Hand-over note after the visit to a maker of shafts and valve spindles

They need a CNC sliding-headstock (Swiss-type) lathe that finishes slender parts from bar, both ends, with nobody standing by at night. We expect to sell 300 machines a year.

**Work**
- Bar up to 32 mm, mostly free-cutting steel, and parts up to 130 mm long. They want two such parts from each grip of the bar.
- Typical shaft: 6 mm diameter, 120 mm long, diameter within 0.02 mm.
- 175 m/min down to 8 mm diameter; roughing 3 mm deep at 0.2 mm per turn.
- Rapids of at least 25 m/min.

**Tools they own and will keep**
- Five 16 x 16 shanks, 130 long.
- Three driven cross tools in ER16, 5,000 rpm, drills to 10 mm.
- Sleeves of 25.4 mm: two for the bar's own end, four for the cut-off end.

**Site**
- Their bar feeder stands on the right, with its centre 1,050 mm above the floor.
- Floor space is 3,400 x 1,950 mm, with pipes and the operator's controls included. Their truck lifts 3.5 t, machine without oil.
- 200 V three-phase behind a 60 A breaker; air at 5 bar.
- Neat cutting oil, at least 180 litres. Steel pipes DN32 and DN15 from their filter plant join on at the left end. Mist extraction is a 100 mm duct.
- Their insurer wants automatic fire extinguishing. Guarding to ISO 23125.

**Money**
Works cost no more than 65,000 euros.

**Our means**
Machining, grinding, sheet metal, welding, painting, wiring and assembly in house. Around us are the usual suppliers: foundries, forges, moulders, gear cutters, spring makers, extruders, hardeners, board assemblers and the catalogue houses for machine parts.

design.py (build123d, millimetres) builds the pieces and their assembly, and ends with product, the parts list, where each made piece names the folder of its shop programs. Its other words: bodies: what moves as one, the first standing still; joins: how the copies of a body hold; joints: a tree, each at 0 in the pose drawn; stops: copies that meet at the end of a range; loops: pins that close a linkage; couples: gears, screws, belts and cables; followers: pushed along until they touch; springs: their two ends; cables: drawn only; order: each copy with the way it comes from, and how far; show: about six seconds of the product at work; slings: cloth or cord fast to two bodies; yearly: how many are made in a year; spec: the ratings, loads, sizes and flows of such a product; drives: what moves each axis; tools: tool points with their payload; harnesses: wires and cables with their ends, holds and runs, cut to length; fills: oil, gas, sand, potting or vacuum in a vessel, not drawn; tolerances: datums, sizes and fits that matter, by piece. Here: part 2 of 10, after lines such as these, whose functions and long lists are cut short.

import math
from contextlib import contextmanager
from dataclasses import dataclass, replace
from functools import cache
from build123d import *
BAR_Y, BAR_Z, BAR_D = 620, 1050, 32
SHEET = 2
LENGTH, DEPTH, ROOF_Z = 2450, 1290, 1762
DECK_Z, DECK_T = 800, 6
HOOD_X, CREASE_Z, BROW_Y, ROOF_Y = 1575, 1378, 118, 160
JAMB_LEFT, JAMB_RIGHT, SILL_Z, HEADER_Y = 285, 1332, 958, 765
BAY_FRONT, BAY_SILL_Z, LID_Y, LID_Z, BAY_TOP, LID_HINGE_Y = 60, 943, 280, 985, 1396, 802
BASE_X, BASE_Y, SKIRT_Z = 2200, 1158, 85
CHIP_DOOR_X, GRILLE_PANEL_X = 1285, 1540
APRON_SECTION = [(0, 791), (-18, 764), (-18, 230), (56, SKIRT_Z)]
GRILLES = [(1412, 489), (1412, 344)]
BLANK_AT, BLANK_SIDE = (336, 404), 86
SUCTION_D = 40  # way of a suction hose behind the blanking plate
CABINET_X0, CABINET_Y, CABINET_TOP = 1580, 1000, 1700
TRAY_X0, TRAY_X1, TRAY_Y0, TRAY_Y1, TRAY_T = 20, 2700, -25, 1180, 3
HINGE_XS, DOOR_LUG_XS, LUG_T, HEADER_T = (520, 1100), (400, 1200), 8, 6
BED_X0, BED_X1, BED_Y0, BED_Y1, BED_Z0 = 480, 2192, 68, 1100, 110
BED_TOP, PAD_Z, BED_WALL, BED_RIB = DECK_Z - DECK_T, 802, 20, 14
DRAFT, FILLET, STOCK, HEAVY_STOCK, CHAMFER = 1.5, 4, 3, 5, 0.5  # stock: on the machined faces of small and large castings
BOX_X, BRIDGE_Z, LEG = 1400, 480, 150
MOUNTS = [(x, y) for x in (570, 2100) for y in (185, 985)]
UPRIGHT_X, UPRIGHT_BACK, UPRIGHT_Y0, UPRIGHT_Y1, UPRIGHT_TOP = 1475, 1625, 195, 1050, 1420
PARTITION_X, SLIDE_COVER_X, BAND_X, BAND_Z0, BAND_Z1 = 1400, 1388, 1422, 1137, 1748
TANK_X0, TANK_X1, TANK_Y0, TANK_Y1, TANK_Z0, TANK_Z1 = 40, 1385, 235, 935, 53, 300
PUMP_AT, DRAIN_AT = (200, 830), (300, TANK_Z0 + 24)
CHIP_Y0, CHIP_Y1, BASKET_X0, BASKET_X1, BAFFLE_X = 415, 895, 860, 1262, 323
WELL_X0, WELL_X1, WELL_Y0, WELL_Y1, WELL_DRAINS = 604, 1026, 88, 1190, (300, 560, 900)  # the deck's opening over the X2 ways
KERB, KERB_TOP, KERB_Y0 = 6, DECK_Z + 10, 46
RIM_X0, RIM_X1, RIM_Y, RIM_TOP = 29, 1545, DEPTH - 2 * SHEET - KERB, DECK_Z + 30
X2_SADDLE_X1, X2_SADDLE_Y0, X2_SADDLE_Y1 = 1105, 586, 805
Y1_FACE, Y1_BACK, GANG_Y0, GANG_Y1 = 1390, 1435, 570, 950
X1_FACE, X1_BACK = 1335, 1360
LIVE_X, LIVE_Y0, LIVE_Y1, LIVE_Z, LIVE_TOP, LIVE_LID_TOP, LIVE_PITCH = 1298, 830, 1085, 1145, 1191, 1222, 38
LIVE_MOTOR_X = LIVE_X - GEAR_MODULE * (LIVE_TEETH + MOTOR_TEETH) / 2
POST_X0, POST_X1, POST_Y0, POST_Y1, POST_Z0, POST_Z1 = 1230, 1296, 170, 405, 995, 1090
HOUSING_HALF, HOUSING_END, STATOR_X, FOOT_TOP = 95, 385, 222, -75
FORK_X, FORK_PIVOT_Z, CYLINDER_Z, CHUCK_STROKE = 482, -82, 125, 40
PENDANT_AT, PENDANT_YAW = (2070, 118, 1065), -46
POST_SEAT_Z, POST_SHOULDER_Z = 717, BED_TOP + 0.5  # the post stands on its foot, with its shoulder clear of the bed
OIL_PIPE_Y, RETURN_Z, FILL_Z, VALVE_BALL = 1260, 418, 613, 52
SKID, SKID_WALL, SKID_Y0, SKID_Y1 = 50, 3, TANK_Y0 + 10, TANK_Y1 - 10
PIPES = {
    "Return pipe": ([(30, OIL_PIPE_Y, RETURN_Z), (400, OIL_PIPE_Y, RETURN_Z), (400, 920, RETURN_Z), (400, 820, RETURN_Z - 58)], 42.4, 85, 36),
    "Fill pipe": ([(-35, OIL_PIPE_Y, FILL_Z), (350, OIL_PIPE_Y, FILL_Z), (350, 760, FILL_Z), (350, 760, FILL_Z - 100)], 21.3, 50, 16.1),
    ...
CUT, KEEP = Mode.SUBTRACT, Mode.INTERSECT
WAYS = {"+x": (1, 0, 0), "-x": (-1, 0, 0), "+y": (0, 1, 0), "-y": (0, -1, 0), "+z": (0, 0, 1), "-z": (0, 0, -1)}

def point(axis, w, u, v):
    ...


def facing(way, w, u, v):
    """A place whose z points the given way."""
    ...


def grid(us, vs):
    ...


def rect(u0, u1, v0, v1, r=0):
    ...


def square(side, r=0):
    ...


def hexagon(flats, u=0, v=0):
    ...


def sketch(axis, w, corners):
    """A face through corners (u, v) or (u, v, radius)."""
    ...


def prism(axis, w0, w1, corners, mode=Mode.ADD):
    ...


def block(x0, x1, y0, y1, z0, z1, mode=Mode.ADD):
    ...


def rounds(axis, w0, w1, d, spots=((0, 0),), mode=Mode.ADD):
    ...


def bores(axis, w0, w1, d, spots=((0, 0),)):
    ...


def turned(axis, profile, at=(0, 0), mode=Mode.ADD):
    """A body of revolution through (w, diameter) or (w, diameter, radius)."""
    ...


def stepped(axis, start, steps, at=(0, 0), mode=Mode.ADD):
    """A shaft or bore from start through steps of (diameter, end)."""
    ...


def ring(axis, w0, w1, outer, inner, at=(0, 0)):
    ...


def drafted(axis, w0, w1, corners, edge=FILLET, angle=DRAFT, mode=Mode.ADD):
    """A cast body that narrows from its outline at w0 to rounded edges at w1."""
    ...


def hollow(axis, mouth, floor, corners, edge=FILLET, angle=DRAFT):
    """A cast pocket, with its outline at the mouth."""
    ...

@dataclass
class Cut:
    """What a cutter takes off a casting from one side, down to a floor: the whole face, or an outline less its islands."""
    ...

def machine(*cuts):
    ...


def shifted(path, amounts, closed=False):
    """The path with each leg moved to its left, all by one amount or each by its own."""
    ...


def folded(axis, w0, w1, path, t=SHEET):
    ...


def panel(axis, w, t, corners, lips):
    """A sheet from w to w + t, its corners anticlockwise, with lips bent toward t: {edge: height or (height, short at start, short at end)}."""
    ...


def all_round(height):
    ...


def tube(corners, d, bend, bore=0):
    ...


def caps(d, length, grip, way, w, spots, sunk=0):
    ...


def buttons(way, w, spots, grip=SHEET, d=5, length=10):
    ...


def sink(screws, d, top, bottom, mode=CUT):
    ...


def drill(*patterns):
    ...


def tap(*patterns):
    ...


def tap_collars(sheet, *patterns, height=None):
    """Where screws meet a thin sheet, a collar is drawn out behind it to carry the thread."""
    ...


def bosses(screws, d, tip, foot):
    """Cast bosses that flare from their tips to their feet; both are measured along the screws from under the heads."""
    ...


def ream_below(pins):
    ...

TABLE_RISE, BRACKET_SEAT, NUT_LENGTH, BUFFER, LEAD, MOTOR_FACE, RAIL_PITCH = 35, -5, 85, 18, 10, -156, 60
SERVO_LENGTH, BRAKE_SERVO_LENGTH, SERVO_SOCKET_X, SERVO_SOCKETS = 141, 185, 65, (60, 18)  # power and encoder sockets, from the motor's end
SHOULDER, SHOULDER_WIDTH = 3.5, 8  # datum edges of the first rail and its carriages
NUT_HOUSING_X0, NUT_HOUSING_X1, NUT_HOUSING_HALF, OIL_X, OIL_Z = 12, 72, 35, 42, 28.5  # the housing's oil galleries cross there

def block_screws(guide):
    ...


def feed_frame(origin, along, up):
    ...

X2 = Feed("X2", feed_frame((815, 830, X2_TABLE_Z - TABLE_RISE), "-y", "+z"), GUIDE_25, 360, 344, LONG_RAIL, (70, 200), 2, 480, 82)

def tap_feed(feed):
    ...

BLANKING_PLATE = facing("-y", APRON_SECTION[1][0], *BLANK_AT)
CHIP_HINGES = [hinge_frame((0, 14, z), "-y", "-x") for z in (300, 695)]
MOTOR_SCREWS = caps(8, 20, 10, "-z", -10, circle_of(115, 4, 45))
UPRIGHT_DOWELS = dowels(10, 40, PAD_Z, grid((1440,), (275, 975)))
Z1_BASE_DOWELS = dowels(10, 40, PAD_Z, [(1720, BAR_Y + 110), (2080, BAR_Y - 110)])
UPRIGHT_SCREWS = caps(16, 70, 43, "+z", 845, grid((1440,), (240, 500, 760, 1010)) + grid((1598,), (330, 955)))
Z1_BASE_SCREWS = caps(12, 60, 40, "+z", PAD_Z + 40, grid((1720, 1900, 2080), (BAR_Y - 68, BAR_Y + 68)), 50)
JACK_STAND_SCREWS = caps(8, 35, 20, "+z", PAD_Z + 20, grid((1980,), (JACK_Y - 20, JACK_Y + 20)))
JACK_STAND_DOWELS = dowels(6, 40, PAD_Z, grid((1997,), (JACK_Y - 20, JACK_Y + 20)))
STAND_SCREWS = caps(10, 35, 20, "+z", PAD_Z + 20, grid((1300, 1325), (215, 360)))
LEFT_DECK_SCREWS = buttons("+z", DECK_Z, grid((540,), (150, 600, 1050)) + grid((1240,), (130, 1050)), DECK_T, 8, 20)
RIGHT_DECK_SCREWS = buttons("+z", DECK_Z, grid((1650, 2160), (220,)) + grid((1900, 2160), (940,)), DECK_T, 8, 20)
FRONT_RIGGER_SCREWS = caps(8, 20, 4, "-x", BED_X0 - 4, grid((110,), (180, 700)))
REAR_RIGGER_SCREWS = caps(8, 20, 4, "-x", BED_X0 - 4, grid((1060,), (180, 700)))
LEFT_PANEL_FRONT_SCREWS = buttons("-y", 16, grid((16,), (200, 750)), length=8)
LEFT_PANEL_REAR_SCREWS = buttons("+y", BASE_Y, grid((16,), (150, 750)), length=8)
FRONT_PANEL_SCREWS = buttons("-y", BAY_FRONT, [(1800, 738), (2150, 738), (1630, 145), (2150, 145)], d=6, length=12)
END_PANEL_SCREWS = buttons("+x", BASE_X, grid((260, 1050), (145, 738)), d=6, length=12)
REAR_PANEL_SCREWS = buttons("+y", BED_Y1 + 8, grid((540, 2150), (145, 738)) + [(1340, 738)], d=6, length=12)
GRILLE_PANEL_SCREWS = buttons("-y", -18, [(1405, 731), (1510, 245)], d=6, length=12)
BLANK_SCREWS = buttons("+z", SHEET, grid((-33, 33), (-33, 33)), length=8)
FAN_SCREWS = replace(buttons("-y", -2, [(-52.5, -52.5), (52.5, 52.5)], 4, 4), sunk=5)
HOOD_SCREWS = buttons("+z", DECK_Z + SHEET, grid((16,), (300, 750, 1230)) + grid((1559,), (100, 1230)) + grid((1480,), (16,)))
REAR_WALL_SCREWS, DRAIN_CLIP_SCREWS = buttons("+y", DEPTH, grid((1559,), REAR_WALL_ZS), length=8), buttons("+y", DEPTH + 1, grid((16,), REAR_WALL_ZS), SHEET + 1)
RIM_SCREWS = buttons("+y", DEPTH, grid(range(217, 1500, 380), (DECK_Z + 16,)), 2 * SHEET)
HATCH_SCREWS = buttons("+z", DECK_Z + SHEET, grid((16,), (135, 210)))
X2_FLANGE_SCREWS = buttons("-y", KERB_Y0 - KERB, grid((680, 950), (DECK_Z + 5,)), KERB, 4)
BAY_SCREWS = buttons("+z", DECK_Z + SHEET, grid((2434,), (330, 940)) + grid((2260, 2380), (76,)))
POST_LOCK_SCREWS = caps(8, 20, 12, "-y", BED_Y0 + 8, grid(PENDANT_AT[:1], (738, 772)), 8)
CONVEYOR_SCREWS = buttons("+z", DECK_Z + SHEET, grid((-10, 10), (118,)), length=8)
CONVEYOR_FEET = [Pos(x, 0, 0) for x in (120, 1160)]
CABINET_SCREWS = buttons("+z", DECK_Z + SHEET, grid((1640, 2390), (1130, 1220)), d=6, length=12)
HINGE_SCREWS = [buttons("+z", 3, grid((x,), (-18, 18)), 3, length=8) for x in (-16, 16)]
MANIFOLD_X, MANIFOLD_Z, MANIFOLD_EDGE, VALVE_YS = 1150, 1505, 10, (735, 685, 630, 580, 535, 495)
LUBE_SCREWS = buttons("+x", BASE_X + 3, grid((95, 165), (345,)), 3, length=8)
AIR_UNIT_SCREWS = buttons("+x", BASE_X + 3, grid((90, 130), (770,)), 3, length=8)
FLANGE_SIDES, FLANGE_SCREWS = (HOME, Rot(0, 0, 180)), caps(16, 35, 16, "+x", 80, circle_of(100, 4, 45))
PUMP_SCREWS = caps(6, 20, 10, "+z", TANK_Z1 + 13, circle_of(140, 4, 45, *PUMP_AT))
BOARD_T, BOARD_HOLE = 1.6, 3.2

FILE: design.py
# Cabinet. Units screwed to the plate: width, height, depth, and their places
PLATE_Y, DRIVE_Z, CONTROLLER_Z, MAINS_X, BREAKER_Z = CABINET_Y + 20, 1150, 1380, 1678, 1540
DEVICE_SIZES = {"Supply unit": (120, 300, 200), "Spindle drive": (90, 300, 200), "Servo drive": (90, 300, 200), "Controller": (240, 80, 90),
                "Main breaker": (75, 130, 68), "Contactor": (55, 122, 120), "Line reactor": (96, 110, 90), "Earth bar": (14, 100, 22)}
DEVICE_PLACES = {name: [Pos(x, PLATE_Y, z) for x in xs] for name, xs, z in (
    ("Supply unit", (1830,), DRIVE_Z), ("Spindle drive", (1940, 2130), DRIVE_Z), ("Servo drive", (2035, 2225), DRIVE_Z), ("Controller", (1925,), CONTROLLER_Z),
    ("Main breaker", (MAINS_X,), BREAKER_Z), ("Contactor", (MAINS_X,), 1330), ("Line reactor", (MAINS_X,), 1130), ("Earth bar", (1645,), 915))}
AXIS_XS, POWER_Y, FEEDBACK_Y, PROBE_Y, TERMINAL_Y = (-30, 0, 30), 170, 118, 80, 40
BUS_XS = sorted(place.position.X for name in ("Supply unit", "Spindle drive", "Servo drive") for place in DEVICE_PLACES[name])
BUS_Y, BUS_ZS, BUS_WIDTH, BUS_T = 186, (75, 110), 15, 3
BUS_SCREWS = buttons("+y", BUS_T, grid(BUS_XS, (0,)), BUS_T)
# Units on the rail: width, height, depth, terminals a side and their pitch
RAIL_UNIT_SIZES = {"Circuit breaker": (36, 85, 76, 2, 18), "Motor protector": (45, 90, 92, 3, 14), "Small contactor": (45, 77, 90, 4, 10), "Control supply": (72, 100, 120, 8, 5),
                   "Safety relay": (45, 99, 120, 10, 4), "Terminal row": (90, 50, 54, 18, 5)}
RAIL_UNIT_XS = {"Circuit breaker": (1775, 1825), "Motor protector": (1875,), "Small contactor": (1925, 1975), "Control supply": (2050,), "Safety relay": (2125,),
                "Terminal row": (2200, 2300)}
DIN_X0, DIN_X1, DIN_Z, DIN_WIDTH, DIN_DEPTH = 1750, 2344, 1567, 35, 7.5  # EN 60715 TH 35
DIN_SCREWS = buttons("+y", PLATE_Y + 1, grid((1800, 2250), (DIN_Z,)), 1, length=8)
WIREWAY_DEPTH, WIREWAY_PITCH, WIREWAY_SLOT, UPPER_WAY_Z, LOWER_WAY_Z, SIDE_WAY_X = 80, 25, 17, 1660, 1475, 2375
CROSS_WAYS, SIDE_WAY = [Pos(2050, PLATE_Y, z) for z in (UPPER_WAY_Z, LOWER_WAY_Z)], Pos(SIDE_WAY_X, PLATE_Y, 1260) * Rot(0, -90, 0)
WIREWAY_SCREWS = buttons("+y", SHEET, grid((-250, 250), (0,)), length=8)
IO_BOARD_SIZE, STANDOFF = (190, 80), 10
IO_BOARD = Plane((2205, PLATE_Y + STANDOFF - SHEET, CONTROLLER_Z), x_dir=WAYS["-x"], z_dir=WAYS["+y"]).location
IO_BOARD_SCREWS = buttons("+z", BOARD_T, grid((-60, 60), (-34, 20)), BOARD_T, 3, 5)
IO_OUTPUTS, IO_INPUTS = ["PUMP", "CONVEYOR", "UNLOCK", "MAIN_CHUCK", "BACK_CHUCK", "EJECTOR", "PURGE"], ["GUARDS", "AIR", "LUBE_LEVEL", "FIRE", "OIL_LEVEL"]
IO_SOCKETS = {"J1": ((80, 40), ["+24V", "0V"]), "J2": ((86, -12), ["0V", *[f"DO_{net}" for net in IO_OUTPUTS], *[f"DI_{net}" for net in IO_INPUTS], "+24F"]),
              "J3": ((30, 40), ["+24F", "PUMP", "+24F", "CONVEYOR", "+24F", "UNLOCK", "GUARDS", "+24F", "0V"]),
              "J4": ((-20, 40), ["+24F", "MAIN_CHUCK", "BACK_CHUCK", "EJECTOR", "PURGE", "AIR", "+24F", "LUBE_LEVEL", "+24F", "0V", "+24F", "0V"]),
              "J5": ((-70, 40), ["+24F", "0V", "+24F", "0V", "FIRE", "+24F", "OIL_LEVEL"])}
# Air comes in under the drives and leaves by the roof: 680 W warm 200 m3/h by 9 K
VENTS, VENT_HOLE = [facing("+y", DEPTH, x, 965) for x in (1870, 2170)], 224
ROOF_FAN, ROOF_FAN_HOLE, FEEDER_SOCKET = Pos(1960, 1152, CABINET_TOP), 175, facing("+x", LENGTH, 1160, 900)
LATCHES, ISOLATOR = [facing("+y", DEPTH, 1622, z) for z in (1000, 1420)], facing("+y", DEPTH, MAINS_X, BREAKER_Z)
EARTH_STUD = facing("-y", DEPTH - SHEET, 2400, 1150)
LATCH_SCREWS = buttons("-z", -36, [(0, 0)], 0, length=8)


# Ways of the cables and hoses

LANE, CHAIN_LANE, TIE_SLOT, ARM_T = 24, 14, (10, 4), 5
CHAIN_OUTSIDE, CHAIN_INSIDE, CHAIN_PITCH, CHAIN_FOOT_X, CHAIN_BRACKET, CHAIN_COMB, COMB_Z = (73, 35), (57, 25), 46, 22, 40, 30, 10


def bridge(way, w, u, v, along):
    """A place for a cable tie: z points to the side that the bundle lies on, x the way it runs from its source."""
    return Plane(point(way[1], w, u, v), x_dir=WAYS[along], z_dir=WAYS[way]).location


def tie_slots(*bridges, width=TIE_SLOT[1]):
    with Locations(*[place * Pos(0, side * LANE / 2, -DECK_T / 2) for place in bridges for side in (-1, 1)]):
        Box(TIE_SLOT[0], width, DECK_T, mode=CUT)


@dataclass
class Grommet:
    """A split rubber entry in a wall, with a bore for each bundle along its y. Its collar lies on z = 0."""
    place: Location
    wall: float
    bores: tuple

    @property
    def name(self):
        return f"Grommet {'/'.join(map(str, self.bores))} wall {self.wall}"

    @property
    def lanes(self):
        return [(k - (len(self.bores) - 1) / 2) * LANE for k in range(len(self.bores))]

    def outline(self, rim):
        r = max(self.bores) / 2 + rim
        return rect(-r, r, self.lanes[0] - r, self.lanes[-1] + r, r)


def pierce(*grommets, rim=4):
    for grommet in grommets:
        extrude(grommet.place * sketch("z", 0, grommet.outline(rim)), amount=-DECK_T - SHEET, mode=CUT)


@dataclass
class Chain:
    """A drag chain. Its frame lies in the middle of the bend, with x toward both ends and the long run above."""
    frame: Location
    radius: float
    run: float

    @property
    def head(self):
        return self.frame * Pos(self.run, 0, self.radius) * Rot(180, 0, 0)

    @property
    def foot(self):
        return self.frame * Pos(CHAIN_FOOT_X, 0, -self.radius)

    @property
    def head_screws(self):
        return chain_screws(0).at(self.head)

    @property
    def foot_screws(self):
        return chain_screws(1).at(self.foot)


def chain_screws(sole):
    return replace(buttons("+z", 3 - sole - CHAIN_OUTSIDE[1] / 2, grid((10, 30), (0,)), 3, length=8), sunk=5 + sole)


def chain_on(floor, x, y, radius, run, ends, up="+z"):
    return Chain(feed_frame((x, y, floor + (up == "+z") + CHAIN_OUTSIDE[1] / 2 + radius), ends, up), radius, run)


GANG_SHELF_Z, BACK_SHELF_Z, TRUNK_Z, TRUNK_X0, TRUNK_X1, TIE_RAIL_X = 1426, 885, 678, 600, 2260, 1560
Z1_CHAIN, Y1_CHAIN = chain_on(DECK_Z, 2100, 378, 125, 170, "+x"), chain_on(GANG_SHELF_Z, 1522, 530, 75, 190, "+y")
X2_CHAIN, Z2_CHAIN = chain_on(DECK_Z, 345, 1060, 100, 250, "-y", "-z"), chain_on(BACK_SHELF_Z, 546, 862, 125, 170, "-x")
Z1_ARM_Z, Y1_ARM_Z, X2_ARM_Z, Z2_ARM_Z = (floor + 2 * chain.radius + CHAIN_OUTSIDE[1] + 1 for floor,
                                          chain in ((DECK_Z, Z1_CHAIN), (GANG_SHELF_Z, Y1_CHAIN), (DECK_Z, X2_CHAIN), (BACK_SHELF_Z, Z2_CHAIN)))
Z1_ARM_SCREWS = caps(6, 20, ARM_T, "-y", -HOUSING_HALF - ARM_T, grid((320, 362), (-60,)))
Y1_ARM_SCREWS = caps(6, 20, ARM_T, "+x", Y1_BACK + ARM_T, grid((886, 930), (1455,)))
BACK_SHELF_SCREWS = caps(6, 20, ARM_T, "+y", X2_SADDLE_Y1 + ARM_T, grid((425, 560), (850,)))
LIVE_BRACKET_Y = 1060
LIVE_BRACKET_SCREWS = buttons("+z", LIVE_LID_TOP + SHEET, grid((1277,), (LIVE_BRACKET_Y - 10, LIVE_BRACKET_Y + 10)))
TRUNK_SCREWS = buttons("-z", BED_TOP - SHEET, grid((640, 2220), (1281,)) + grid((1120, 2220), (1117,)), length=8)
HEADSTOCK_LANE, HOSE_LANE, BACK_LANE, GANG_LANE, HOOD_LANE = (1150 + k * LANE for k in range(5))
TRUNK_TIES = {name: [bridge("+z", TRUNK_Z, x, y, along) for x in xs] for name, y, along, xs in (
    ("headstock", HEADSTOCK_LANE, "+x", (2110, 2240)), ("hoses", HOSE_LANE, "-x", (2240, 1950, 1660, 1400, 1160, 890, 620)), ("back", BACK_LANE, "-x", (1950, 1660, 1400, 1160, 890, 620)),
    ("gang", GANG_LANE, "-x", (2090, 1660)), ("hood", HOOD_LANE, "-x", (2240, 1950, 1660, 1400, 1160, 890, 620)), ("oil", GANG_LANE, "+x", (620, 970)))}
BRANCH_TIES = {name: [bridge("+z", TRUNK_Z, x, y, "-y") for y in (1110, 750)] for name, x in (("hood", 309), ("back", 333), ("hoses", 357))}
SPRAY_HOSE_TIE = bridge("-z", TRUNK_Z - 3, 309, 750, "-y")
TIE_RAILS = [bridge("-x", TIE_RAIL_X, GANG_LANE, 1280, "+z"), bridge("-x", TIE_RAIL_X, 640, 1690, "-y")]
TIE_RAIL_XS = (-360, -245, -130, 130, 245, 360)
GANG_SHELF_TIES = {name: [bridge("+z", GANG_SHELF_Z, x, y, "-y") for y in (1085, 850)] for name, x in (("gang", 1534), ("hoses", 1510))}
GANG_CROSSING_TIE, Y1_OIL_TIE = bridge("-z", Y1_ARM_Z, 1418, 840, "-x"), bridge("+x", Y1_BACK + ARM_T, 908, 1515, "-z")
LIVE_LOOP_TIE, LIVE_TIES = bridge("-x", SLIDE_COVER_X, 1030, 1478, "+y"), [bridge("-x", LIVE_MOTOR_X + 4, LIVE_BRACKET_Y, z, "-y") for z in (1303, 1345, 1383)]
LIVE_LOOPS = (380, 340, 300)  # free lengths that take up the X1 stroke
DECK_TIES = [bridge("-z", BED_TOP, 2390, y, "-y") for y in (975, 790, 600)]
Z1_ARM_TIES, Z2_ARM_TIES = [bridge("-y", BAR_Y - HOUSING_HALF - ARM_T, 2315, z, "-x") for z in (1185, 1209)], [bridge("+z", Z2_ARM_Z + ARM_T, 335, y, "+x") for y in (690, 642)]
HEADER_TIES = [bridge("+y", HEADER_Y + HEADER_T, x, 1715, "-x") for x in (1220, 820, 420)]
END_PANEL_TIES = {name: [bridge("+x", BASE_X, y, z, along) for y, z, along in spots] for name, spots in (
    ("services", [(y, 520, "-y") for y in (860, 560, 330)]), ("pendant", [(y, 544, "-y") for y in (860, 560, 330)]),
    ("headstock", [(364, 640, "+z")]), ("hoses", [(470, 620, "+z"), (580, 700, "+y"), (950, 700, "+y")]))}
DISPLAY_TIE, Z2_OIL_TIE = bridge("-z", -110, 120, 150, "+y"), bridge("+x", 384, 695, 1020, "-z")
EARTH_X = 1744
EARTH_TIES = [bridge("+y", PLATE_Y, EARTH_X, z, "-z") for z in (1290, 1150, 1010)]
DRIVE_ENTRIES = [Grommet(Pos(x, y, DECK_Z + SHEET), SHEET, (22,)) for x, y in ((1975, HEADSTOCK_LANE), (2090, BACK_LANE), (2225, GANG_LANE))]
FIELD_ENTRY, MAINS_ENTRY = Grommet(Pos(SIDE_WAY_X, PLATE_Y + TERMINAL_Y, DECK_Z + SHEET), SHEET, (16, 12, 16)), Pos(MAINS_X, PLATE_Y + TERMINAL_Y, CABINET_TOP)
RISER_ENTRY = Grommet(Pos(1525, GANG_LANE, DECK_Z), DECK_T, (12, 22, 12))
OIL_ENTRIES = [Grommet(facing("+y", BASE_Y - SHEET, PUMP_AT[0], TANK_Z1 + 42), 4, (22,)), Grommet(Pos(MANIFOLD_X, GANG_LANE, DECK_Z), DECK_T, (22,))]
SPRAY_ENTRIES = [Grommet(facing("-x", BED_X0 - 4, 46, 700), 4, (22,)), Grommet(Pos(1480, 46, DECK_Z), DECK_T, (22,)), Grommet(facing("-x", PARTITION_X, 115, 1100), SHEET, (16,))]
HOOD_ENTRY, LOCK_ENTRY = Grommet(facing("-x", PARTITION_X, 1150, 1715), SHEET, (16,)), Grommet(facing("+y", HEADER_Y + HEADER_T, 306, 1660), HEADER_T, (6,))
CONVEYOR_ENTRIES = [Grommet(Pos(70, 185, DECK_Z), DECK_T, (6,)), Grommet(facing("+x", SHEET, 185, 866), SHEET, (16,))]
X2_MOTOR_ENTRY, BED_ENTRY = Grommet(facing("+y", BED_Y1 + 54, 990, 764), SHEET, (16,)), Grommet(facing("+x", BASE_X, 250, 310) * Rot(0, 0, 90), SHEET, (16, 12, 16))
LID_ENTRY = Grommet(Pos(2395, 300, DECK_Z), DECK_T, (6,))
HEADSTOCK_ENTRIES = {name: Grommet(Pos(x, y, DECK_Z), DECK_T, (d,)) for name, x, y, d in (
    ("hoses", 2360, 352, 22), ("spindle", 2385, 392, 22), ("Z1", 2385, 440, 22), ("purge", 2260, 448, 6))}
CLIP_REACH = 7
SPRAY_CLIP, DETECTOR_CLIP, X2_OIL_CLIP = bridge("-y", BED_Y0 - 6, 960, 700, "+x"), bridge("-x", X1_FACE, 800, 1290, "-z"), bridge("+y", 805, 660, 832, "+x")
PURGE_CLIPS = [bridge("+z", DECK_Z, 1880, 448, "-x"), bridge("+x", UPRIGHT_BACK, 466 + 2 + CLIP_REACH, 1000, "+z")]  # on deck and upright
Z1_OIL_HOLE, Z2_OIL_HOLE, X1_OIL_HOLE, OIL_HOLE_D, Z1_OIL_CLIP = (1945, 555), (578, 650), (826, 1285), 18, bridge("-y", -HOUSING_HALF, 250, -20, "-x")


def clip_screws(d):
    return buttons("+z", 1, [(0, d / 2 + CLIP_REACH)], 1)


# Service units, each with its back on z = 0, and their ports
VALVES, COOLER = facing("+x", BASE_X, 400, 380), facing("+x", BASE_X, 640, 300)
VALVE_SCREWS, COOLER_SCREWS = buttons("+z", 3, grid((-68, 68), (-25,)), 3, length=8), buttons("+z", 3, grid((-90, 90), (90,)), 3, length=8)
VALVE_PORTS = {name: [facing("+y", 48, -45 + 18 * k, z) for z in (28, 52, 12)[:2 + (name == "purge")]] for k, name in enumerate(("main chuck", "purge", "back chuck", "ejector"))}
VALVE_INLET, VALVE_SOCKET, AIR_OUTLET = facing("-x", -76, 10, 45), facing("+y", 48, 40, 40), facing("+y", 154, 2262, 715)
COOLER_PORTS = {name: [facing("+y", 136, x, z) for z in (35, 65)] for name, x in (("Main", -55), ("Back", -25))}
COOLER_SOCKET = facing("+x", 92, 60, 50)
LUBE_PORTS = {name: Pos(2228, 135 + 12 * k, 342) for k, name in enumerate(("Z1", "Y1", "X1", "X2", "Z2"))}
LUBE_SOCKET, PUMP_SOCKET = facing("+y", 177, 2312, 370), Pos(PUMP_AT[0], PUMP_AT[1] + 82, TANK_Z1 + 236)
CONVEYOR_SOCKET, LAMP_SOCKET = facing("+x", -38, 185, 866), facing("+x", 1040, HEADER_Y + 26, 1650)
PUMP_OUTLETS = [facing("+y", PUMP_AT[1] + 135, PUMP_AT[0], TANK_Z1 + 42), facing("+x", PUMP_AT[0] + 42, PUMP_AT[1] + 98, TANK_Z1 + 42),
                facing("-x", PUMP_AT[0] - 30, PUMP_AT[1] + 98, TANK_Z1 + 42)]
LEVEL_SWITCH, MANIFOLD_INLET = Pos(285, 620, TANK_Z1 + 3), facing("+y", 900, MANIFOLD_X, MANIFOLD_Z + 24)
CHUCK_PORTS, EJECTOR_PORTS = [facing("+x", x, y, CYLINDER_Z + 35) for x, y in ((312, 12), (356, -12))], [facing("+y", 30, x, 0) for x in (-148, -42)]
CHUCK_SWITCH, EJECTOR_SWITCH = facing("+x", 356, -33, CYLINDER_Z + 18), facing("+y", 24, -115, 0)
STATOR_GLAND, PICKUP_LEAD, FAN_LEAD = facing("+x", 299, -48, HOUSING_HALF + 29), facing("-y", -18, 410, 67), facing("+x", 60, 30, 0)
FIRE_UNIT, DOOR_CATCH = Pos(54, 1075, ROOF_Z - SHEET), facing("-y", BED_Y0 - 6, 1250, 745)
ELBOW_MOUTH = facing("+x", 45, -30, 0)
DRAIN_CLIPS = [bridge("+y", DEPTH, screw.position.X + 8 + CLIP_REACH, screw.position.Z, "-z") for screw in DRAIN_CLIP_SCREWS.places]
DRAIN_RETURN = Pos(80, 900, TANK_Z1 + 3) * Rot(0, -90, 0)  # where the mist duct drains into the tank
GAS_OUTLET, DUCT_DRAIN, DRAIN_ENTRY = Pos(-52, 0, 912) * Rot(0, 0, -90) * Rot(0, 90, 0), facing("+y", 104, 0, 26), (170, 575)
FIRE_SOCKETS = [facing("-y", -123, 0, z) for z in (-18, -42)]
DOOR_LOCK = facing("+x", JAMB_LEFT, 470, 1660)
LID_LOCK = facing("-x", LENGTH - SHEET, 540, 1298) * Rot(0, 0, 160)
LOCK_SOCKET, LID_LOCK_TIE = facing("+x", 176, 0, 21), bridge("-x", LENGTH - SHEET, 312, 1080, "+z")
LOCK_SCREWS, TONGUE_SCREWS = buttons("-z", -SHEET, grid((45, 155), (0,)), length=12), buttons("+z", 9, grid((-10, 10), (55,)), 4, length=8)


# Base


def ports(places, tube_d, length=16):
    """Push-in fittings, hose tails or glands of a bought unit, each with its mouth at a place."""
    with Locations(*[place * Pos(0, 0, -length / 2) for place in places]):
        Cylinder(tube_d / 2 + 3, length)
    with Locations(*[place * Pos(0, 0, -length / 2 - 5) for place in places]):
        Cylinder(tube_d / 2 - 0.5, length + 10, mode=CUT)


def make_drip_tray():
    # Its corners are welded shut; the seams are left out
    with BuildPart() as piece:
        panel("z", 0, TRAY_T, rect(TRAY_X0, TRAY_X1, TRAY_Y0, TRAY_Y1), all_round(25))
    return piece.part


def make_machine_mount():
    with BuildPart() as piece:
        turned("z", [(0, 120), (22, 120, 4), (42, 50), (42, 20), (150, 20)])
        prism("z", BED_Z0 - TRAY_T - 16, BED_Z0 - TRAY_T, hexagon(30))
    return piece.part


BED_PADS = [[(1410, UPRIGHT_Y0), (1570, UPRIGHT_Y0), (1570, 290), (UPRIGHT_BACK, 290), (UPRIGHT_BACK, 487), (BED_X1, 487), (BED_X1, 845), (UPRIGHT_BACK, 845),
             (UPRIGHT_BACK, 985), (1570, 985), (1570, UPRIGHT_Y1), (1410, UPRIGHT_Y1)],
            rect(POST_X0, 1340, POST_Y0, POST_Y1)]
BED_CUTS = [Cut("-z", BED_Z0), Cut("-x", BED_X0), Cut("+x", BED_X1 + 6), Cut("-y", BED_Y0 - 6), Cut("+y", BED_Y1 + 6), Cut("+z", PAD_Z),
            Cut("+z", BED_TOP, islands=[[(*corner[:2], 10.5) for corner in pad] for pad in BED_PADS]),
            *X2.rail_cuts(rect(592, 1040, WELL_Y0 - 4, BED_Y1 - 16, 20)), *X2.pockets, Cut("+z", X2.level(-54), rect(750, 900, 980, BASE_Y, 10.5)),
            Cut("+z", X2.level(-18), rect(870, 1015, 1045, BASE_Y, 10.5))]
BED_BAY = (BED_Y1 - BED_Y0 - 2 * BED_WALL + BED_RIB) / 3
BED_BAYS = [(BED_Y0 + BED_WALL + k * BED_BAY, BED_Y0 + BED_WALL + (k + 1) * BED_BAY - BED_RIB) for k in range(3)]
BED_CROSS_RIBS, FEED_RIB = [880, 1700, 2010], 48


@cache
def bed_casting():
    # A box, open below, under the headstock, and a ribbed bridge on four legs over the oil tank, into which the X2 well drains
    bottom, top, left = BED_Z0 - HEAVY_STOCK, BED_TOP + HEAVY_STOCK, BED_X0 - HEAVY_STOCK
    outline, deck, (first, second, third) = rect(left, BED_X1, BED_Y0, BED_Y1, 12), 774, BED_CROSS_RIBS
    with BuildPart() as casting:
        prism("z", bottom, top, outline)
        prism("x", left, BOX_X - 30, rect(BED_Y0 + LEG, BED_Y1 - LEG, 0, BRIDGE_Z, 30), CUT)
        hollow("x", BOX_X - 30, BOX_X, rect(BED_Y0 + LEG, BED_Y1 - LEG, 0, BRIDGE_Z, 30), 10, 0)
        prism("y", BED_Y0, BED_Y1, rect(660, 1275, 0, BRIDGE_Z, 30), CUT)
        with BuildPart(mode=CUT):
            for wall in (CHIP_Y0, CHIP_Y1):  # chip opening, and the room under its slope
                drafted("y", BAR_Y, wall, [(1110, 850, 12), (1110, 436, 12), (1208, 436, 12), (BOX_X, 700, 30), (BOX_X, 850, 12)], 8, 0)
                drafted("y", BAR_Y, wall, [(1224, 420, 12), (BOX_X - 2, 420, 12), (BOX_X - 2, 660, 12)], 8, 0)
            for k, (y0, y1) in enumerate(BED_BAYS):  # cored cells, open below
                for x0, x1, roof in ((BOX_X + BED_WALL, second, deck), (second + BED_RIB, third, deck), (680, first, 722 - 24 * (k == 2)), (first + BED_RIB, 1090, 746 - 12 * (k == 2))):
                    drafted("z", bottom, roof, rect(x0, x1, y0, y1, 20), 12, 0)
                drafted("z", 670, 745, rect(680, 732, y0, y1, 20), 12, 0)  # thins the deck beside the X2 screw
                for end in (deck, 0 if k == 1 else BED_Z0 + 60):
                    drafted("z", BRIDGE_Z, end, rect(third + BED_RIB, BED_X1 - BED_WALL, y0, y1, 20), 12, 0)
                prism("x", second - 10, BED_X1, rect(y0 + 60, y1 - 60, 260, 640, 50))
                drafted("x", left, 660, rect(max(y0, 126), min(y1, 1044), BRIDGE_Z + BED_WALL, 748, 25), 12)
                drafted("z", BRIDGE_Z + 2 * BED_WALL, 730, rect(BED_X0 + 36, 650, y0, y1, 20), 12, 0)
            for side, face, chute in ((1, BED_Y0, CHIP_Y0), (-1, BED_Y1, CHIP_Y1)):  # hollow legs and core windows
                for x0, x1 in ((BED_X0 + 30, 660 - BED_WALL), (1275 + BED_WALL, BOX_X - 5)):
                    drafted("y", face, face + side * (LEG - BED_WALL), rect(x0, x1, 175, BRIDGE_Z - 5, 25), 12)
                for x0, x1 in ((1440, 1670), (1750, 1980)):
                    prism("y", face, face + side * BED_WALL, rect(x0, x1, 275, 680, 40))
                prism("y", face, face + side * 40, rect(1125, BOX_X - 20, BRIDGE_Z + 35, 715, 20))
                for end in (face + side * BED_WALL, chute - side * BED_WALL):
                    drafted("y", (face + chute) / 2, end, rect(1110, BOX_X - 5, BRIDGE_Z + BED_WALL, deck, 20), 12, 0)
        bosses(UPRIGHT_SCREWS, 40, 90, 65)
        bosses(Z1_BASE_SCREWS, 36, 80, 65)
        for screws, depth in ((UPRIGHT_SCREWS, 17), (Z1_BASE_SCREWS, 10)):  # low ribs from the cross wall feed the bosses that stand free of it
            for x, y, _ in (place.position for place in screws.places[-2:]):
                drafted("z", deck + 2, deck - depth, rect(BOX_X + BED_WALL / 2, x, y - FEED_RIB / 2, y + FEED_RIB / 2, 14), angle=15)
        turned("z", [(700, 84), (deck + 5, 150)], PENDANT_AT[:2])
        turned("z", [(700, 30), (POST_SEAT_Z + HEAVY_STOCK, 30), (POST_SEAT_Z + 15, 50), (top, 50)], PENDANT_AT[:2], CUT)  # cored socket of the pendant's post
        prism("z", bottom, top, outline, KEEP)
        for pad in BED_PADS:
            drafted("z", top - 1, PAD_Z + HEAVY_STOCK, [(*corner, 16) for corner in shifted(pad, -8, True)], 0, 45)
        prism("z", bottom, PAD_Z + HEAVY_STOCK, outline, KEEP)
        hollow("z", top, X2.level(X2.foot + SHOULDER + STOCK), rect(597, 1035, WELL_Y0 + 1, BED_Y1 - 21, 20), 6)  # well of the X2 rails
        hollow("z", top, X2.level(-25), X2.area(-40, X2.thread + 25, -34, 34, 14))
        hollow("z", top, X2.level(-49), X2.area(-300, 3, -50, 50, 14))
        bores("y", BED_Y0, BED_Y1, 70, [(575, 385), (2098, 385)])  # for lifting bars
        for screws in (FRONT_PANEL_SCREWS, END_PANEL_SCREWS, REAR_PANEL_SCREWS):
            bosses(screws, 26, SHEET - STOCK, SHEET + 8)
        for place in (DOOR_CATCH, SPRAY_CLIP * Pos(0, 8)):
            turned("y", [(place.position.Y - STOCK, 30), (BED_Y0 + 2, 52)], (place.position.X, place.position.Z))
    return casting.part


def make_bed():
    with BuildPart() as piece:
        add(bed_casting())
        machine(*BED_CUTS)
        stepped("z", 690, [(40, POST_SEAT_Z), (60, PAD_Z)], PENDANT_AT[:2], CUT)
        bores("z", BED_Z0, BED_Z0 + 50, 20, MOUNTS)
        bores("z", 695, X2.level(-30), 20, grid((X2.frame.position.X,), WELL_DRAINS))
        drill(replace(POST_LOCK_SCREWS, grip=20))
        bores("y", BED_Y0, BED_Y0 + 14, 6, [(p.position.X, p.position.Z) for p in GRILLE_PANEL_SCREWS.places])
        bores("z", BED_TOP - 8, BED_TOP, 11, [(1559, 100), (1150, 118), (1170, 118)])  # room for screw tips under the deck
        sink(clip_screws(4).at(PURGE_CLIPS[0]), 11, 0, -15)
        bores("y", BED_Y0 - 6, BED_Y0 + 10, 6, [(DOOR_CATCH.position.X, DOOR_CATCH.position.Z)])
        tap(clip_screws(16).at(SPRAY_CLIP))
        tap_feed(X2)
        tap(UPRIGHT_SCREWS, Z1_BASE_SCREWS, JACK_STAND_SCREWS, STAND_SCREWS, LEFT_DECK_SCREWS, RIGHT_DECK_SCREWS,
            FRONT_RIGGER_SCREWS, REAR_RIGGER_SCREWS, FRONT_PANEL_SCREWS, END_PANEL_SCREWS, REAR_PANEL_SCREWS)
        ream_below(UPRIGHT_DOWELS)
        ream_below(Z1_BASE_DOWELS)
        ream_below(JACK_STAND_DOWELS)
    return piece.part


def make_left_deck():
    # Floor of the cutting room; it carries the hood
    with BuildPart() as piece:
        block(0, HOOD_X, 0, DEPTH, BED_TOP, DECK_Z)
        prism("z", BED_TOP, DECK_Z, rect(WELL_X0, WELL_X1, WELL_Y0, WELL_Y1, 6), CUT)
        prism("z", BED_TOP, DECK_Z, [(1106, 411), (1226, 411), (1226, 166), (1344, 166), (1344, 411), (PARTITION_X, 411), (PARTITION_X, CHIP_Y1 + 4), (1106, CHIP_Y1 + 4)], CUT)
        block(1406, HOOD_X, UPRIGHT_Y0 - 4, UPRIGHT_Y1 + 4, BED_TOP, DECK_Z, CUT)
        prism("z", BED_TOP, DECK_Z, rect(305, 460, 280, 735, 12), CUT)  # drain to the tank, and way of the back spindle's lines
        drill(LEFT_DECK_SCREWS)
        tap(HOOD_SCREWS, HATCH_SCREWS, CONVEYOR_SCREWS.at(*CONVEYOR_FEET))
        tap(X2_CHAIN.head_screws, TRUNK_SCREWS)
        pierce(RISER_ENTRY, OIL_ENTRIES[1], SPRAY_ENTRIES[1], CONVEYOR_ENTRIES[0])
    return piece.part


def make_well_kerb():
    # Two frame the X2 well, and keep the deck's oil and chips out of it; each holds a way cover's fixed end
    with BuildPart() as piece:
        folded("z", DECK_Z, KERB_TOP, [(WELL_X0, WELL_Y1 + KERB), (WELL_X0, KERB_Y0), (WELL_X1, KERB_Y0)], -KERB)
        drill(X2_FLANGE_SCREWS)
    return piece.part

def make_deck_rim():
    # Flat bar 30 x 6; the rear wall is screwed to it over a gasket
    with BuildPart() as piece:
        block(RIM_X0, RIM_X1, RIM_Y, RIM_Y + KERB, DECK_Z, RIM_TOP)
        tap(RIM_SCREWS)
    return piece.part


def make_deck_sealant():
    # A bead along the feet of front cover, left wall and partition, a dam under the conveyor, and a gasket for the rear wall
    with BuildPart() as piece:
        block(RIM_X0 - 1, PARTITION_X, 28, RIM_Y, DECK_Z, DECK_Z + 3)
        block(RIM_X0 + 3, PARTITION_X - 4, 32, RIM_Y - 4, DECK_Z, DECK_Z + 3, CUT)
        block(PARTITION_X - 4, PARTITION_X, CHIP_Y0 - 8, CHIP_Y1 + 4, DECK_Z, DECK_Z + 3, CUT)
        block(2 * SHEET, RIM_X0, DEPTH - 30, RIM_Y + 4, DECK_Z, DECK_Z + 3)
        block(RIM_X0 - 7, RIM_X0, 29, 110, DECK_Z, DECK_Z + 8)
        block(RIM_X0 - 3, RIM_X0, RIM_Y, DEPTH - SHEET, DECK_Z, DECK_Z + 3)
        block(RIM_X0 - 0.5, RIM_X1, RIM_Y + KERB, DEPTH - SHEET, DECK_Z, RIM_TOP)
        drill(RIM_SCREWS)
    return piece.part


def make_right_deck():
    # Floor of the headstock bay, and its guard from below where it overhangs the base; it carries the cabinet
    with BuildPart() as piece:
        block(HOOD_X + 1, LENGTH, BAY_FRONT, DEPTH, BED_TOP, DECK_Z)
        block(HOOD_X, UPRIGHT_BACK + 4, 286, 989, BED_TOP, DECK_Z, CUT)
        block(UPRIGHT_BACK, BED_X1 + 4, 483, 849, BED_TOP, DECK_Z, CUT)
        bores("z", BED_TOP, DECK_Z, 64, [PENDANT_AT[:2]])
        drill(RIGHT_DECK_SCREWS)
        tap(BAY_SCREWS, CABINET_SCREWS, clip_screws(4).at(PURGE_CLIPS[0]))
        tap(Z1_CHAIN.foot_screws, TRUNK_SCREWS)
        pierce(*DRIVE_ENTRIES, FIELD_ENTRY, rim=8)
        pierce(LID_ENTRY, *HEADSTOCK_ENTRIES.values())
        tie_slots(*DECK_TIES, width=DECK_T)
    return piece.part


def make_front_outrigger():
    # Props the deck's overhang and the chip door's hinge side, and bars the way from that door to the deck's drain under the X2 saddle
    with BuildPart() as piece:
        folded("z", 160, BED_TOP, [(5, 18), (BED_X0, 18), (BED_X0, 130)], 4)
        bores("y", 18, 22, SUCTION_D, [BLANK_AT])
        drill(FRONT_RIGGER_SCREWS)
        tap(LEFT_PANEL_FRONT_SCREWS)
        pierce(SPRAY_ENTRIES[0])
    return piece.part


def make_rear_outrigger():
    # Props the deck's overhang and closes the base behind
    with BuildPart() as piece:
        folded("z", SKIRT_Z, BED_TOP, [(5, BASE_Y - SHEET), (BED_X0, BASE_Y - SHEET), (BED_X0, 1040)], -4)
        for x, z, d, drop in ((400, RETURN_Z, 42.5, 60), (350, FILL_Z, 21.4, 102)):  # the pipes' bends pass these slots
            prism("y", BASE_Y - 6, BASE_Y, rect(x - d / 2, x + d / 2, z - drop - d / 2, z + d / 2, d / 2), CUT)
        drill(REAR_RIGGER_SCREWS)
        tap(LEFT_PANEL_REAR_SCREWS)
        prism("y", BASE_Y - 6, BASE_Y, rect(280, 450, TRUNK_Z, TRUNK_Z + 50, 10), CUT)
        pierce(OIL_ENTRIES[0])
        bores("y", BASE_Y - 6, BASE_Y, 26, [DRAIN_ENTRY])
    return piece.part


def make_left_panel():
    with BuildPart() as piece:
        panel("x", 0, SHEET, [(62, SKIRT_Z), (BASE_Y, SKIRT_Z), (BASE_Y, BED_TOP), (16, BED_TOP), (16, 175)], {1: 28, 3: (28, 1, 10)})
        drill(LEFT_PANEL_FRONT_SCREWS, LEFT_PANEL_REAR_SCREWS)
        tap_collars(piece, HINGE_SCREWS[0].at(*CHIP_HINGES))
    return piece.part


def make_chip_door():
    with BuildPart() as piece:
        knee, hem = (Vector(*corner) for corner in APRON_SECTION[2:])
        folded("x", 4, CHIP_DOOR_X, APRON_SECTION[:3] + [tuple(knee + (hem - knee) * 0.43)[:2]])
        folded("x", BED_X0 + 4, CHIP_DOOR_X, APRON_SECTION)
        folded("z", 234, 760, [(10, -18), (0, -18), (0, 12)], -SHEET)
        folded("z", 234, 760, [(CHIP_DOOR_X - 6, -18), (CHIP_DOOR_X + 4, -18), (CHIP_DOOR_X + 4, 12)])
        bores("y", -18, -16, 50, [BLANK_AT])  # for a suction hose
        tap_collars(piece, HINGE_SCREWS[1].at(*CHIP_HINGES), BLANK_SCREWS.at(BLANKING_PLATE))
    return piece.part


def make_door_stiffener():
    # Channel behind the chip door
    with BuildPart() as piece:
        y = APRON_SECTION[1][0] + SHEET
        folded("x", 8, CHIP_DOOR_X - 4, [(y, 480), (y + 26, 480), (y + 26, 560), (y, 560)])
    return piece.part


def make_blanking_plate():
    with BuildPart() as piece:
        prism("z", 0, SHEET, square(BLANK_SIDE, 2))
        drill(BLANK_SCREWS)
    return piece.part


def make_grille_panel():
    with BuildPart() as piece:
        x0 = CHIP_DOOR_X + 10
        folded("x", x0 + 4, GRILLE_PANEL_X - 4, APRON_SECTION)
        folded("z", 234, 760, [(x0, 56), (x0, -18), (GRILLE_PANEL_X, -18), (GRILLE_PANEL_X, 56)])
        bores("y", -18, -16, 114, GRILLES)
        drill(GRILLE_PANEL_SCREWS, FAN_SCREWS.at(*[Pos(x, -18, z) for x, z in GRILLES]))
        prism("x", x0 - SHEET, x0 + SHEET, rect(34, 70, 680, 720, 6), CUT)  # the spray bar's hose passes
    return piece.part


def make_panel_standoff():
    with BuildPart() as piece:
        prism("y", 0, 84, hexagon(10))
        rounds("y", 84, 94, 6)
        bores("y", 0, 14, 6)
    return piece.part


def make_fan_grille():
    with BuildPart() as piece:
        prism("y", -7, 0, rect(-62, 62, -62, 62, 5))
        prism("y", -5, 0, rect(-48, 48, -48, 48, 5), CUT)
        with Locations(Plane.XZ):
            with GridLocations(8, 8, 12, 12):
                Box(5, 5, 16, mode=CUT)
        drill(FAN_SCREWS)
    return piece.part


def make_fan():
    with BuildPart() as piece:
        prism("y", SHEET, 40, rect(-60, 60, -60, 60, 5))
        bores("y", SHEET, 40, 114)
        rounds("y", 6, 40, 48)
        block(-58, 58, 36, 40, -4, 4)
        block(-4, 4, 36, 40, -58, 58)
        tap(replace(FAN_SCREWS, length=50))
    return piece.part


def make_front_panel():
    with BuildPart() as piece:
        block(GRILLE_PANEL_X - 20, BASE_X, BAY_FRONT, BAY_FRONT + SHEET, SKIRT_Z - 10, BED_TOP)
        drill(FRONT_PANEL_SCREWS)
    return piece.part


def make_end_panel():
    with BuildPart() as piece:
        block(BASE_X - SHEET, BASE_X, BAY_FRONT + SHEET, BED_Y1 + 6, SKIRT_Z - 10, BED_TOP)
        drill(END_PANEL_SCREWS)
        tap_collars(piece, LUBE_SCREWS, AIR_UNIT_SCREWS, VALVE_SCREWS.at(VALVES), COOLER_SCREWS.at(COOLER))
        pierce(BED_ENTRY)
        tie_slots(*sum(END_PANEL_TIES.values(), []))
    return piece.part


def make_rear_panel():
    # Its bay takes the X2 motor, which is drawn back through the notch and lifted out through the deck
    with BuildPart() as piece:
        y = BED_Y1 + 6
        folded("z", SKIRT_Z, BED_TOP - 10, [(BED_X0 + 2, y), (715, y), (715, y + 46), (1040, y + 46), (1040, y), (BASE_X, y)])
        prism("y", y + 46, y + 46 + SHEET, rect(757, 873, 715, DECK_Z, 10), CUT)
        drill(REAR_PANEL_SCREWS)
        pierce(X2_MOTOR_ENTRY)
    return piece.part


def make_return_gutter():
    # Leads what drips from the X2 motor's pocket back into the tank
    y = BED_Y1 + 52
    with BuildPart() as piece:
        folded("x", 721, 1034, [(y, 500), (y, 470), (TANK_Y1 - 20, TANK_Z1 + 45)], -SHEET)
    return piece.part


# Oil tank and services


def make_oil_tank():
    # 200 litres at 215 deep
    with BuildPart() as piece:
        folded("x", TANK_X0, TANK_X1, [(TANK_Y0, TANK_Z1), (TANK_Y0, TANK_Z0), (TANK_Y1, TANK_Z0), (TANK_Y1, TANK_Z1)], 3)
        bores("y", TANK_Y0, TANK_Y0 + 3, 18, [DRAIN_AT])
    return piece.part


def make_tank_end():
    with BuildPart() as piece:
        prism("x", 0, 3, [(TANK_Y0 + 3, TANK_Z1), (TANK_Y0 + 3, TANK_Z0 + 3, 3), (TANK_Y1 - 3, TANK_Z0 + 3, 3), (TANK_Y1 - 3, TANK_Z1)])
    return piece.part


def make_drain_plug():
    # G1/2
    with BuildPart() as piece:
        stepped("x", -12, [(20.96, 0), (26, 3)])
        prism("x", 3, 11, hexagon(19))
    return piece.part


def make_drain_tail():
    with BuildPart() as piece:
        stepped("x", 0, [(24, 6), (13, 36)])
        bores("x", 0, 36, 7)
    return piece.part


def make_tank_skid():
    # Square tube 50 x 3
    with BuildPart() as piece:
        prism("y", SKID_Y0, SKID_Y1, rect(-SKID / 2, SKID / 2, 0, SKID, 2 * SKID_WALL))
        prism("y", SKID_Y0, SKID_Y1, rect(SKID_WALL - SKID / 2, SKID / 2 - SKID_WALL, SKID_WALL, SKID - SKID_WALL, SKID_WALL), CUT)
    return piece.part


def make_tank_lid():
    # Let in between the walls; it carries the pump
    under, top = TANK_Z1 - 3, TANK_Z1 + 3
    with BuildPart() as piece:
        block(TANK_X0 + 3, 320, TANK_Y0 + 3, TANK_Y1 - 3, under, top)
        bores("z", under, top, 112, [PUMP_AT])
        bores("z", under, top, 18, [tuple(DRAIN_RETURN.position)[:2]])
        tap(PUMP_SCREWS)
        bores("z", under, top, 30, [tuple(LEVEL_SWITCH.position)[:2]])
    return piece.part


def make_tank_baffle():
    # Two are the chip basket's runners, and one parts the pump's chamber from the rest; sludge settles below the windows
    with BuildPart() as piece:
        add(make_tank_end())
        prism("x", 0, 3, rect(TANK_Y0 + 45, TANK_Y1 - 45, TANK_Z0 + 60, TANK_Z1 - 30, 10), CUT)
    return piece.part


def make_tank_screen():
    # Hooks over the baffle and lifts out; its mesh of 0.5 is drawn as slits
    x = BAFFLE_X + 3
    with BuildPart() as piece:
        prism("y", TANK_Y0 + 8, TANK_Y1 - 8, [(x, TANK_Z0 + 3), (x + 4, TANK_Z0 + 3), (x + 4, TANK_Z1 + 3), (BAFFLE_X - 2.5, TANK_Z1 + 3), (BAFFLE_X - 2.5, TANK_Z1 - 15),
                                              (BAFFLE_X - 0.5, TANK_Z1 - 15), (BAFFLE_X - 0.5, TANK_Z1), (x, TANK_Z1)])
        with Locations(*[(x + 2, (TANK_Y0 + TANK_Y1) / 2, z) for z in range(TANK_Z0 + 64, TANK_Z1 - 24, 4)]):
            Box(4, TANK_Y1 - TANK_Y0 - 100, 0.5, mode=CUT)
    return piece.part


def make_chip_basket():
    # Slides on two baffles under the chip opening
    with BuildPart() as piece:
        panel("z", TANK_Z1, SHEET, rect(BASKET_X0, BASKET_X1, TANK_Y0 - 10, CHIP_Y1 + 14), all_round(145))
        bores("z", TANK_Z1, TANK_Z1 + SHEET, 5, grid(range(900, 1240, 40), range(275, 890, 50)))
        prism("y", TANK_Y0 - 10, TANK_Y0 - 10 + SHEET, rect(1001, 1121, TANK_Z1 + 90, TANK_Z1 + 124, 16), CUT)  # grip
    return piece.part


def make_coolant_pump():
    with BuildPart() as piece:
        stepped("z", TANK_Z1 - 217, [(108, TANK_Z1 - 160), (60, TANK_Z1 + 3), (160, TANK_Z1 + 13), (90, TANK_Z1 + 70), (124, TANK_Z1 + 260)], PUMP_AT)
        block(PUMP_AT[0] - 35, PUMP_AT[0] + 35, PUMP_AT[1] + 50, PUMP_AT[1] + 100, TANK_Z1 + 140, TANK_Z1 + 220)
        rounds("y", PUMP_AT[1], PUMP_AT[1] + 112, 36, [(PUMP_AT[0], TANK_Z1 + 42)])
        drill(PUMP_SCREWS)
        ports(PUMP_OUTLETS[:1], 22, 25)
        ports(PUMP_OUTLETS[1:2], 8, 30)
        ports(PUMP_OUTLETS[2:], 8)
        ports([PUMP_SOCKET], 7)
    return piece.part


def make_lubricator():
    with BuildPart() as piece:
        prism("z", 170, 305, rect(2275, 2425, 75, 185, 10))
        block(BASE_X, 2432, 68, 192, 305, 317)
        block(BASE_X, BASE_X + 3, 80, 180, 305, 360)
        prism("z", 317, 400, rect(2280, 2345, 95, 165, 8))
        stepped("z", 400, [(10, 425), (24, 437)], (2312, 130))
        stepped("z", 317, [(36, 330), (46, 348)], (2392, 110))
        drill(LUBE_SCREWS)
        block(2220, 2236, 127, 191, 317, 332)
        ports(LUBE_PORTS.values(), 4, 10)
        ports([LUBE_SOCKET], 10, 12)
    return piece.part


def make_air_unit():
    with BuildPart() as piece:
        block(BASE_X, BASE_X + 3, 80, 140, 690, 780)
        block(BASE_X, 2290, 82, 138, 690, 740)
        turned("z", [(585, 10), (600, 10), (600, 42, 12), (690, 42)], (2262, 110))
        rounds("z", 740, 785, 34, [(2262, 110)])
        rounds("y", 64, 82, 42, [(2262, 715)])
        drill(AIR_UNIT_SCREWS)
        ports([AIR_OUTLET], 8)
    return piece.part


def make_return_pipe():
    # DN32, from the shop's filter plant back to the tank
    with BuildPart() as piece:
        tube(*PIPES["Return pipe"])
    return piece.part


def make_fill_pipe():
    # DN15
    with BuildPart() as piece:
        tube(*PIPES["Fill pipe"])
    return piece.part


def make_return_valve():
    # Flanges PN16 DN32: 140 across, four M16 on 100
    with BuildPart() as piece:
        stepped("x", -64, [(140, -48), (56, -28), (72, 28), (56, 48), (140, 64)])
        rounds("y", 0, 58, 30)
        bores("y", 0, 58, 14.1)
        Sphere(VALVE_BALL / 2 + 0.02, rotation=(0, 90, 0), mode=CUT)
        bores("x", -64, 64, 32)
        tap(FLANGE_SCREWS.at(*FLANGE_SIDES))
    return piece.part


def make_return_valve_lever():
    with BuildPart() as piece:
        Sphere(VALVE_BALL / 2, rotation=(0, 90, 0))
        rounds("y", 0, 82, 14)
        bores("x", -VALVE_BALL, VALVE_BALL, 32)
        prism("y", 76, 82, [(13, -13, 8), (13, 13, 8), (-30, 13), (-150, 34, 6), (-153, 18, 6), (-30, -5), (-12, -13)])
    return piece.part


def make_pipe_flange():
    with BuildPart() as piece:
        stepped("x", 64, [(140, 80), (60, 90)])
        stepped("x", 64, [(36, 70), (42.4, 90)], mode=CUT)
        drill(FLANGE_SCREWS)
    return piece.part


def make_return_elbow():
    with BuildPart() as piece:
        tube(*PIPES["Return elbow"])
    return piece.part


def make_fill_valve():
    # Ball and lever turn, but are drawn open and in one with the body
    with BuildPart() as piece:
        prism("x", -35, 35, hexagon(27))
        rounds("x", -18, 18, 36)
        rounds("z", 0, 40, 14)
        prism("y", -8, 8, [(10, 32), (10, 35), (-20, 35), (-32, 48), (-105, 48), (-105, 45), (-33, 45), (-21, 32)])
        stepped("x", -35, [(21.3, -20), (15, 20), (21.3, 35)], mode=CUT)
    return piece.part


def make_fill_elbow():
    with BuildPart() as piece:
        tube(*PIPES["Fill elbow"])
    return piece.part


# Feed units

def rail_section(guide, play=0):
    half, waist, top = guide.width / 2 + play, guide.waist / 2 + play, guide.height
    side = [(half, 0), (half, 0.3 * top), (waist, 0.42 * top), (waist, 0.6 * top), (half, 0.72 * top), (half, top + play)]
    return side + [(-y, z) for y, z in side[::-1]]


def make_rail(feed):
    with BuildPart() as piece:
        prism("x", -feed.rail_length / 2, feed.rail_length / 2, rail_section(feed.guide))
        drill(feed.rail_screws)
    return piece.part


def make_carriage(guide):
    with BuildPart() as piece:
        half = guide.block_width / 2
        block(-guide.steel_length / 2, guide.steel_length / 2, -half, half, guide.gap, guide.top)
        block(-guide.block_length / 2, guide.block_length / 2, 1 - half, half - 1, guide.gap, guide.top - 1)
        prism("x", -guide.block_length / 2, guide.block_length / 2, rail_section(guide, 0.05), CUT)
        stepped("x", guide.block_length / 2, [(6, 3 + guide.block_length / 2), (9, 11 + guide.block_length / 2)], (0, guide.top - TABLE_RISE + OIL_Z))  # oil banjo
        tap(block_screws(guide))
    return piece.part


def make_ball_screw(feed):
    with BuildPart() as piece:
        stepped("x", -95, [(17, -70), (20, 0), (25, feed.thread), (19, feed.thread + 9), (15.01, feed.thread + 18), (14.3, feed.thread + 19.1), (15, feed.thread + 21)])
    return piece.part


def make_servo_case(length):
    # Flange 100, spigot 95, holes on 115
    with BuildPart() as piece:
        prism("z", -10, 0, rect(-50, 50, -50, 50, 6))
        prism("z", 35 - length, -10, [(50, -20), (50, 20), (20, 50), (-20, 50), (-50, 20), (-50, -20), (-20, -50), (20, -50)])
        turned("z", [(-length, 90, 5), (35 - length, 90)])
        rounds("z", 0, 3, 95)
        rounds("x", 40, SERVO_SOCKET_X, 24, [(0, z - length) for z in SERVO_SOCKETS])
        bores("z", -40, 3, 19.1)
        drill(MOTOR_SCREWS)
    return piece.part


def make_ring(outer, inner, width):
    with BuildPart() as piece:
        ring("x", 0, width, outer, inner)
    return piece.part


def make_inner_ring(bore, outside, width):
    with BuildPart() as piece:
        ring("z", 0, width, bore + 0.32 * (outside - bore), bore)
    return piece.part


def make_outer_ring(bore, outside, width):
    with BuildPart() as piece:
        ring("z", 0, width, outside, bore + 0.32 * (outside - bore) + 0.5)
    return piece.part


def spanner_slots(x0, x1, d):
    with Locations(*[Rot(90 * k, 0, 0) * Pos((x0 + x1) / 2, 0, d / 2) for k in range(4)]):
        Box(x1 - x0, 6, 5, mode=CUT)
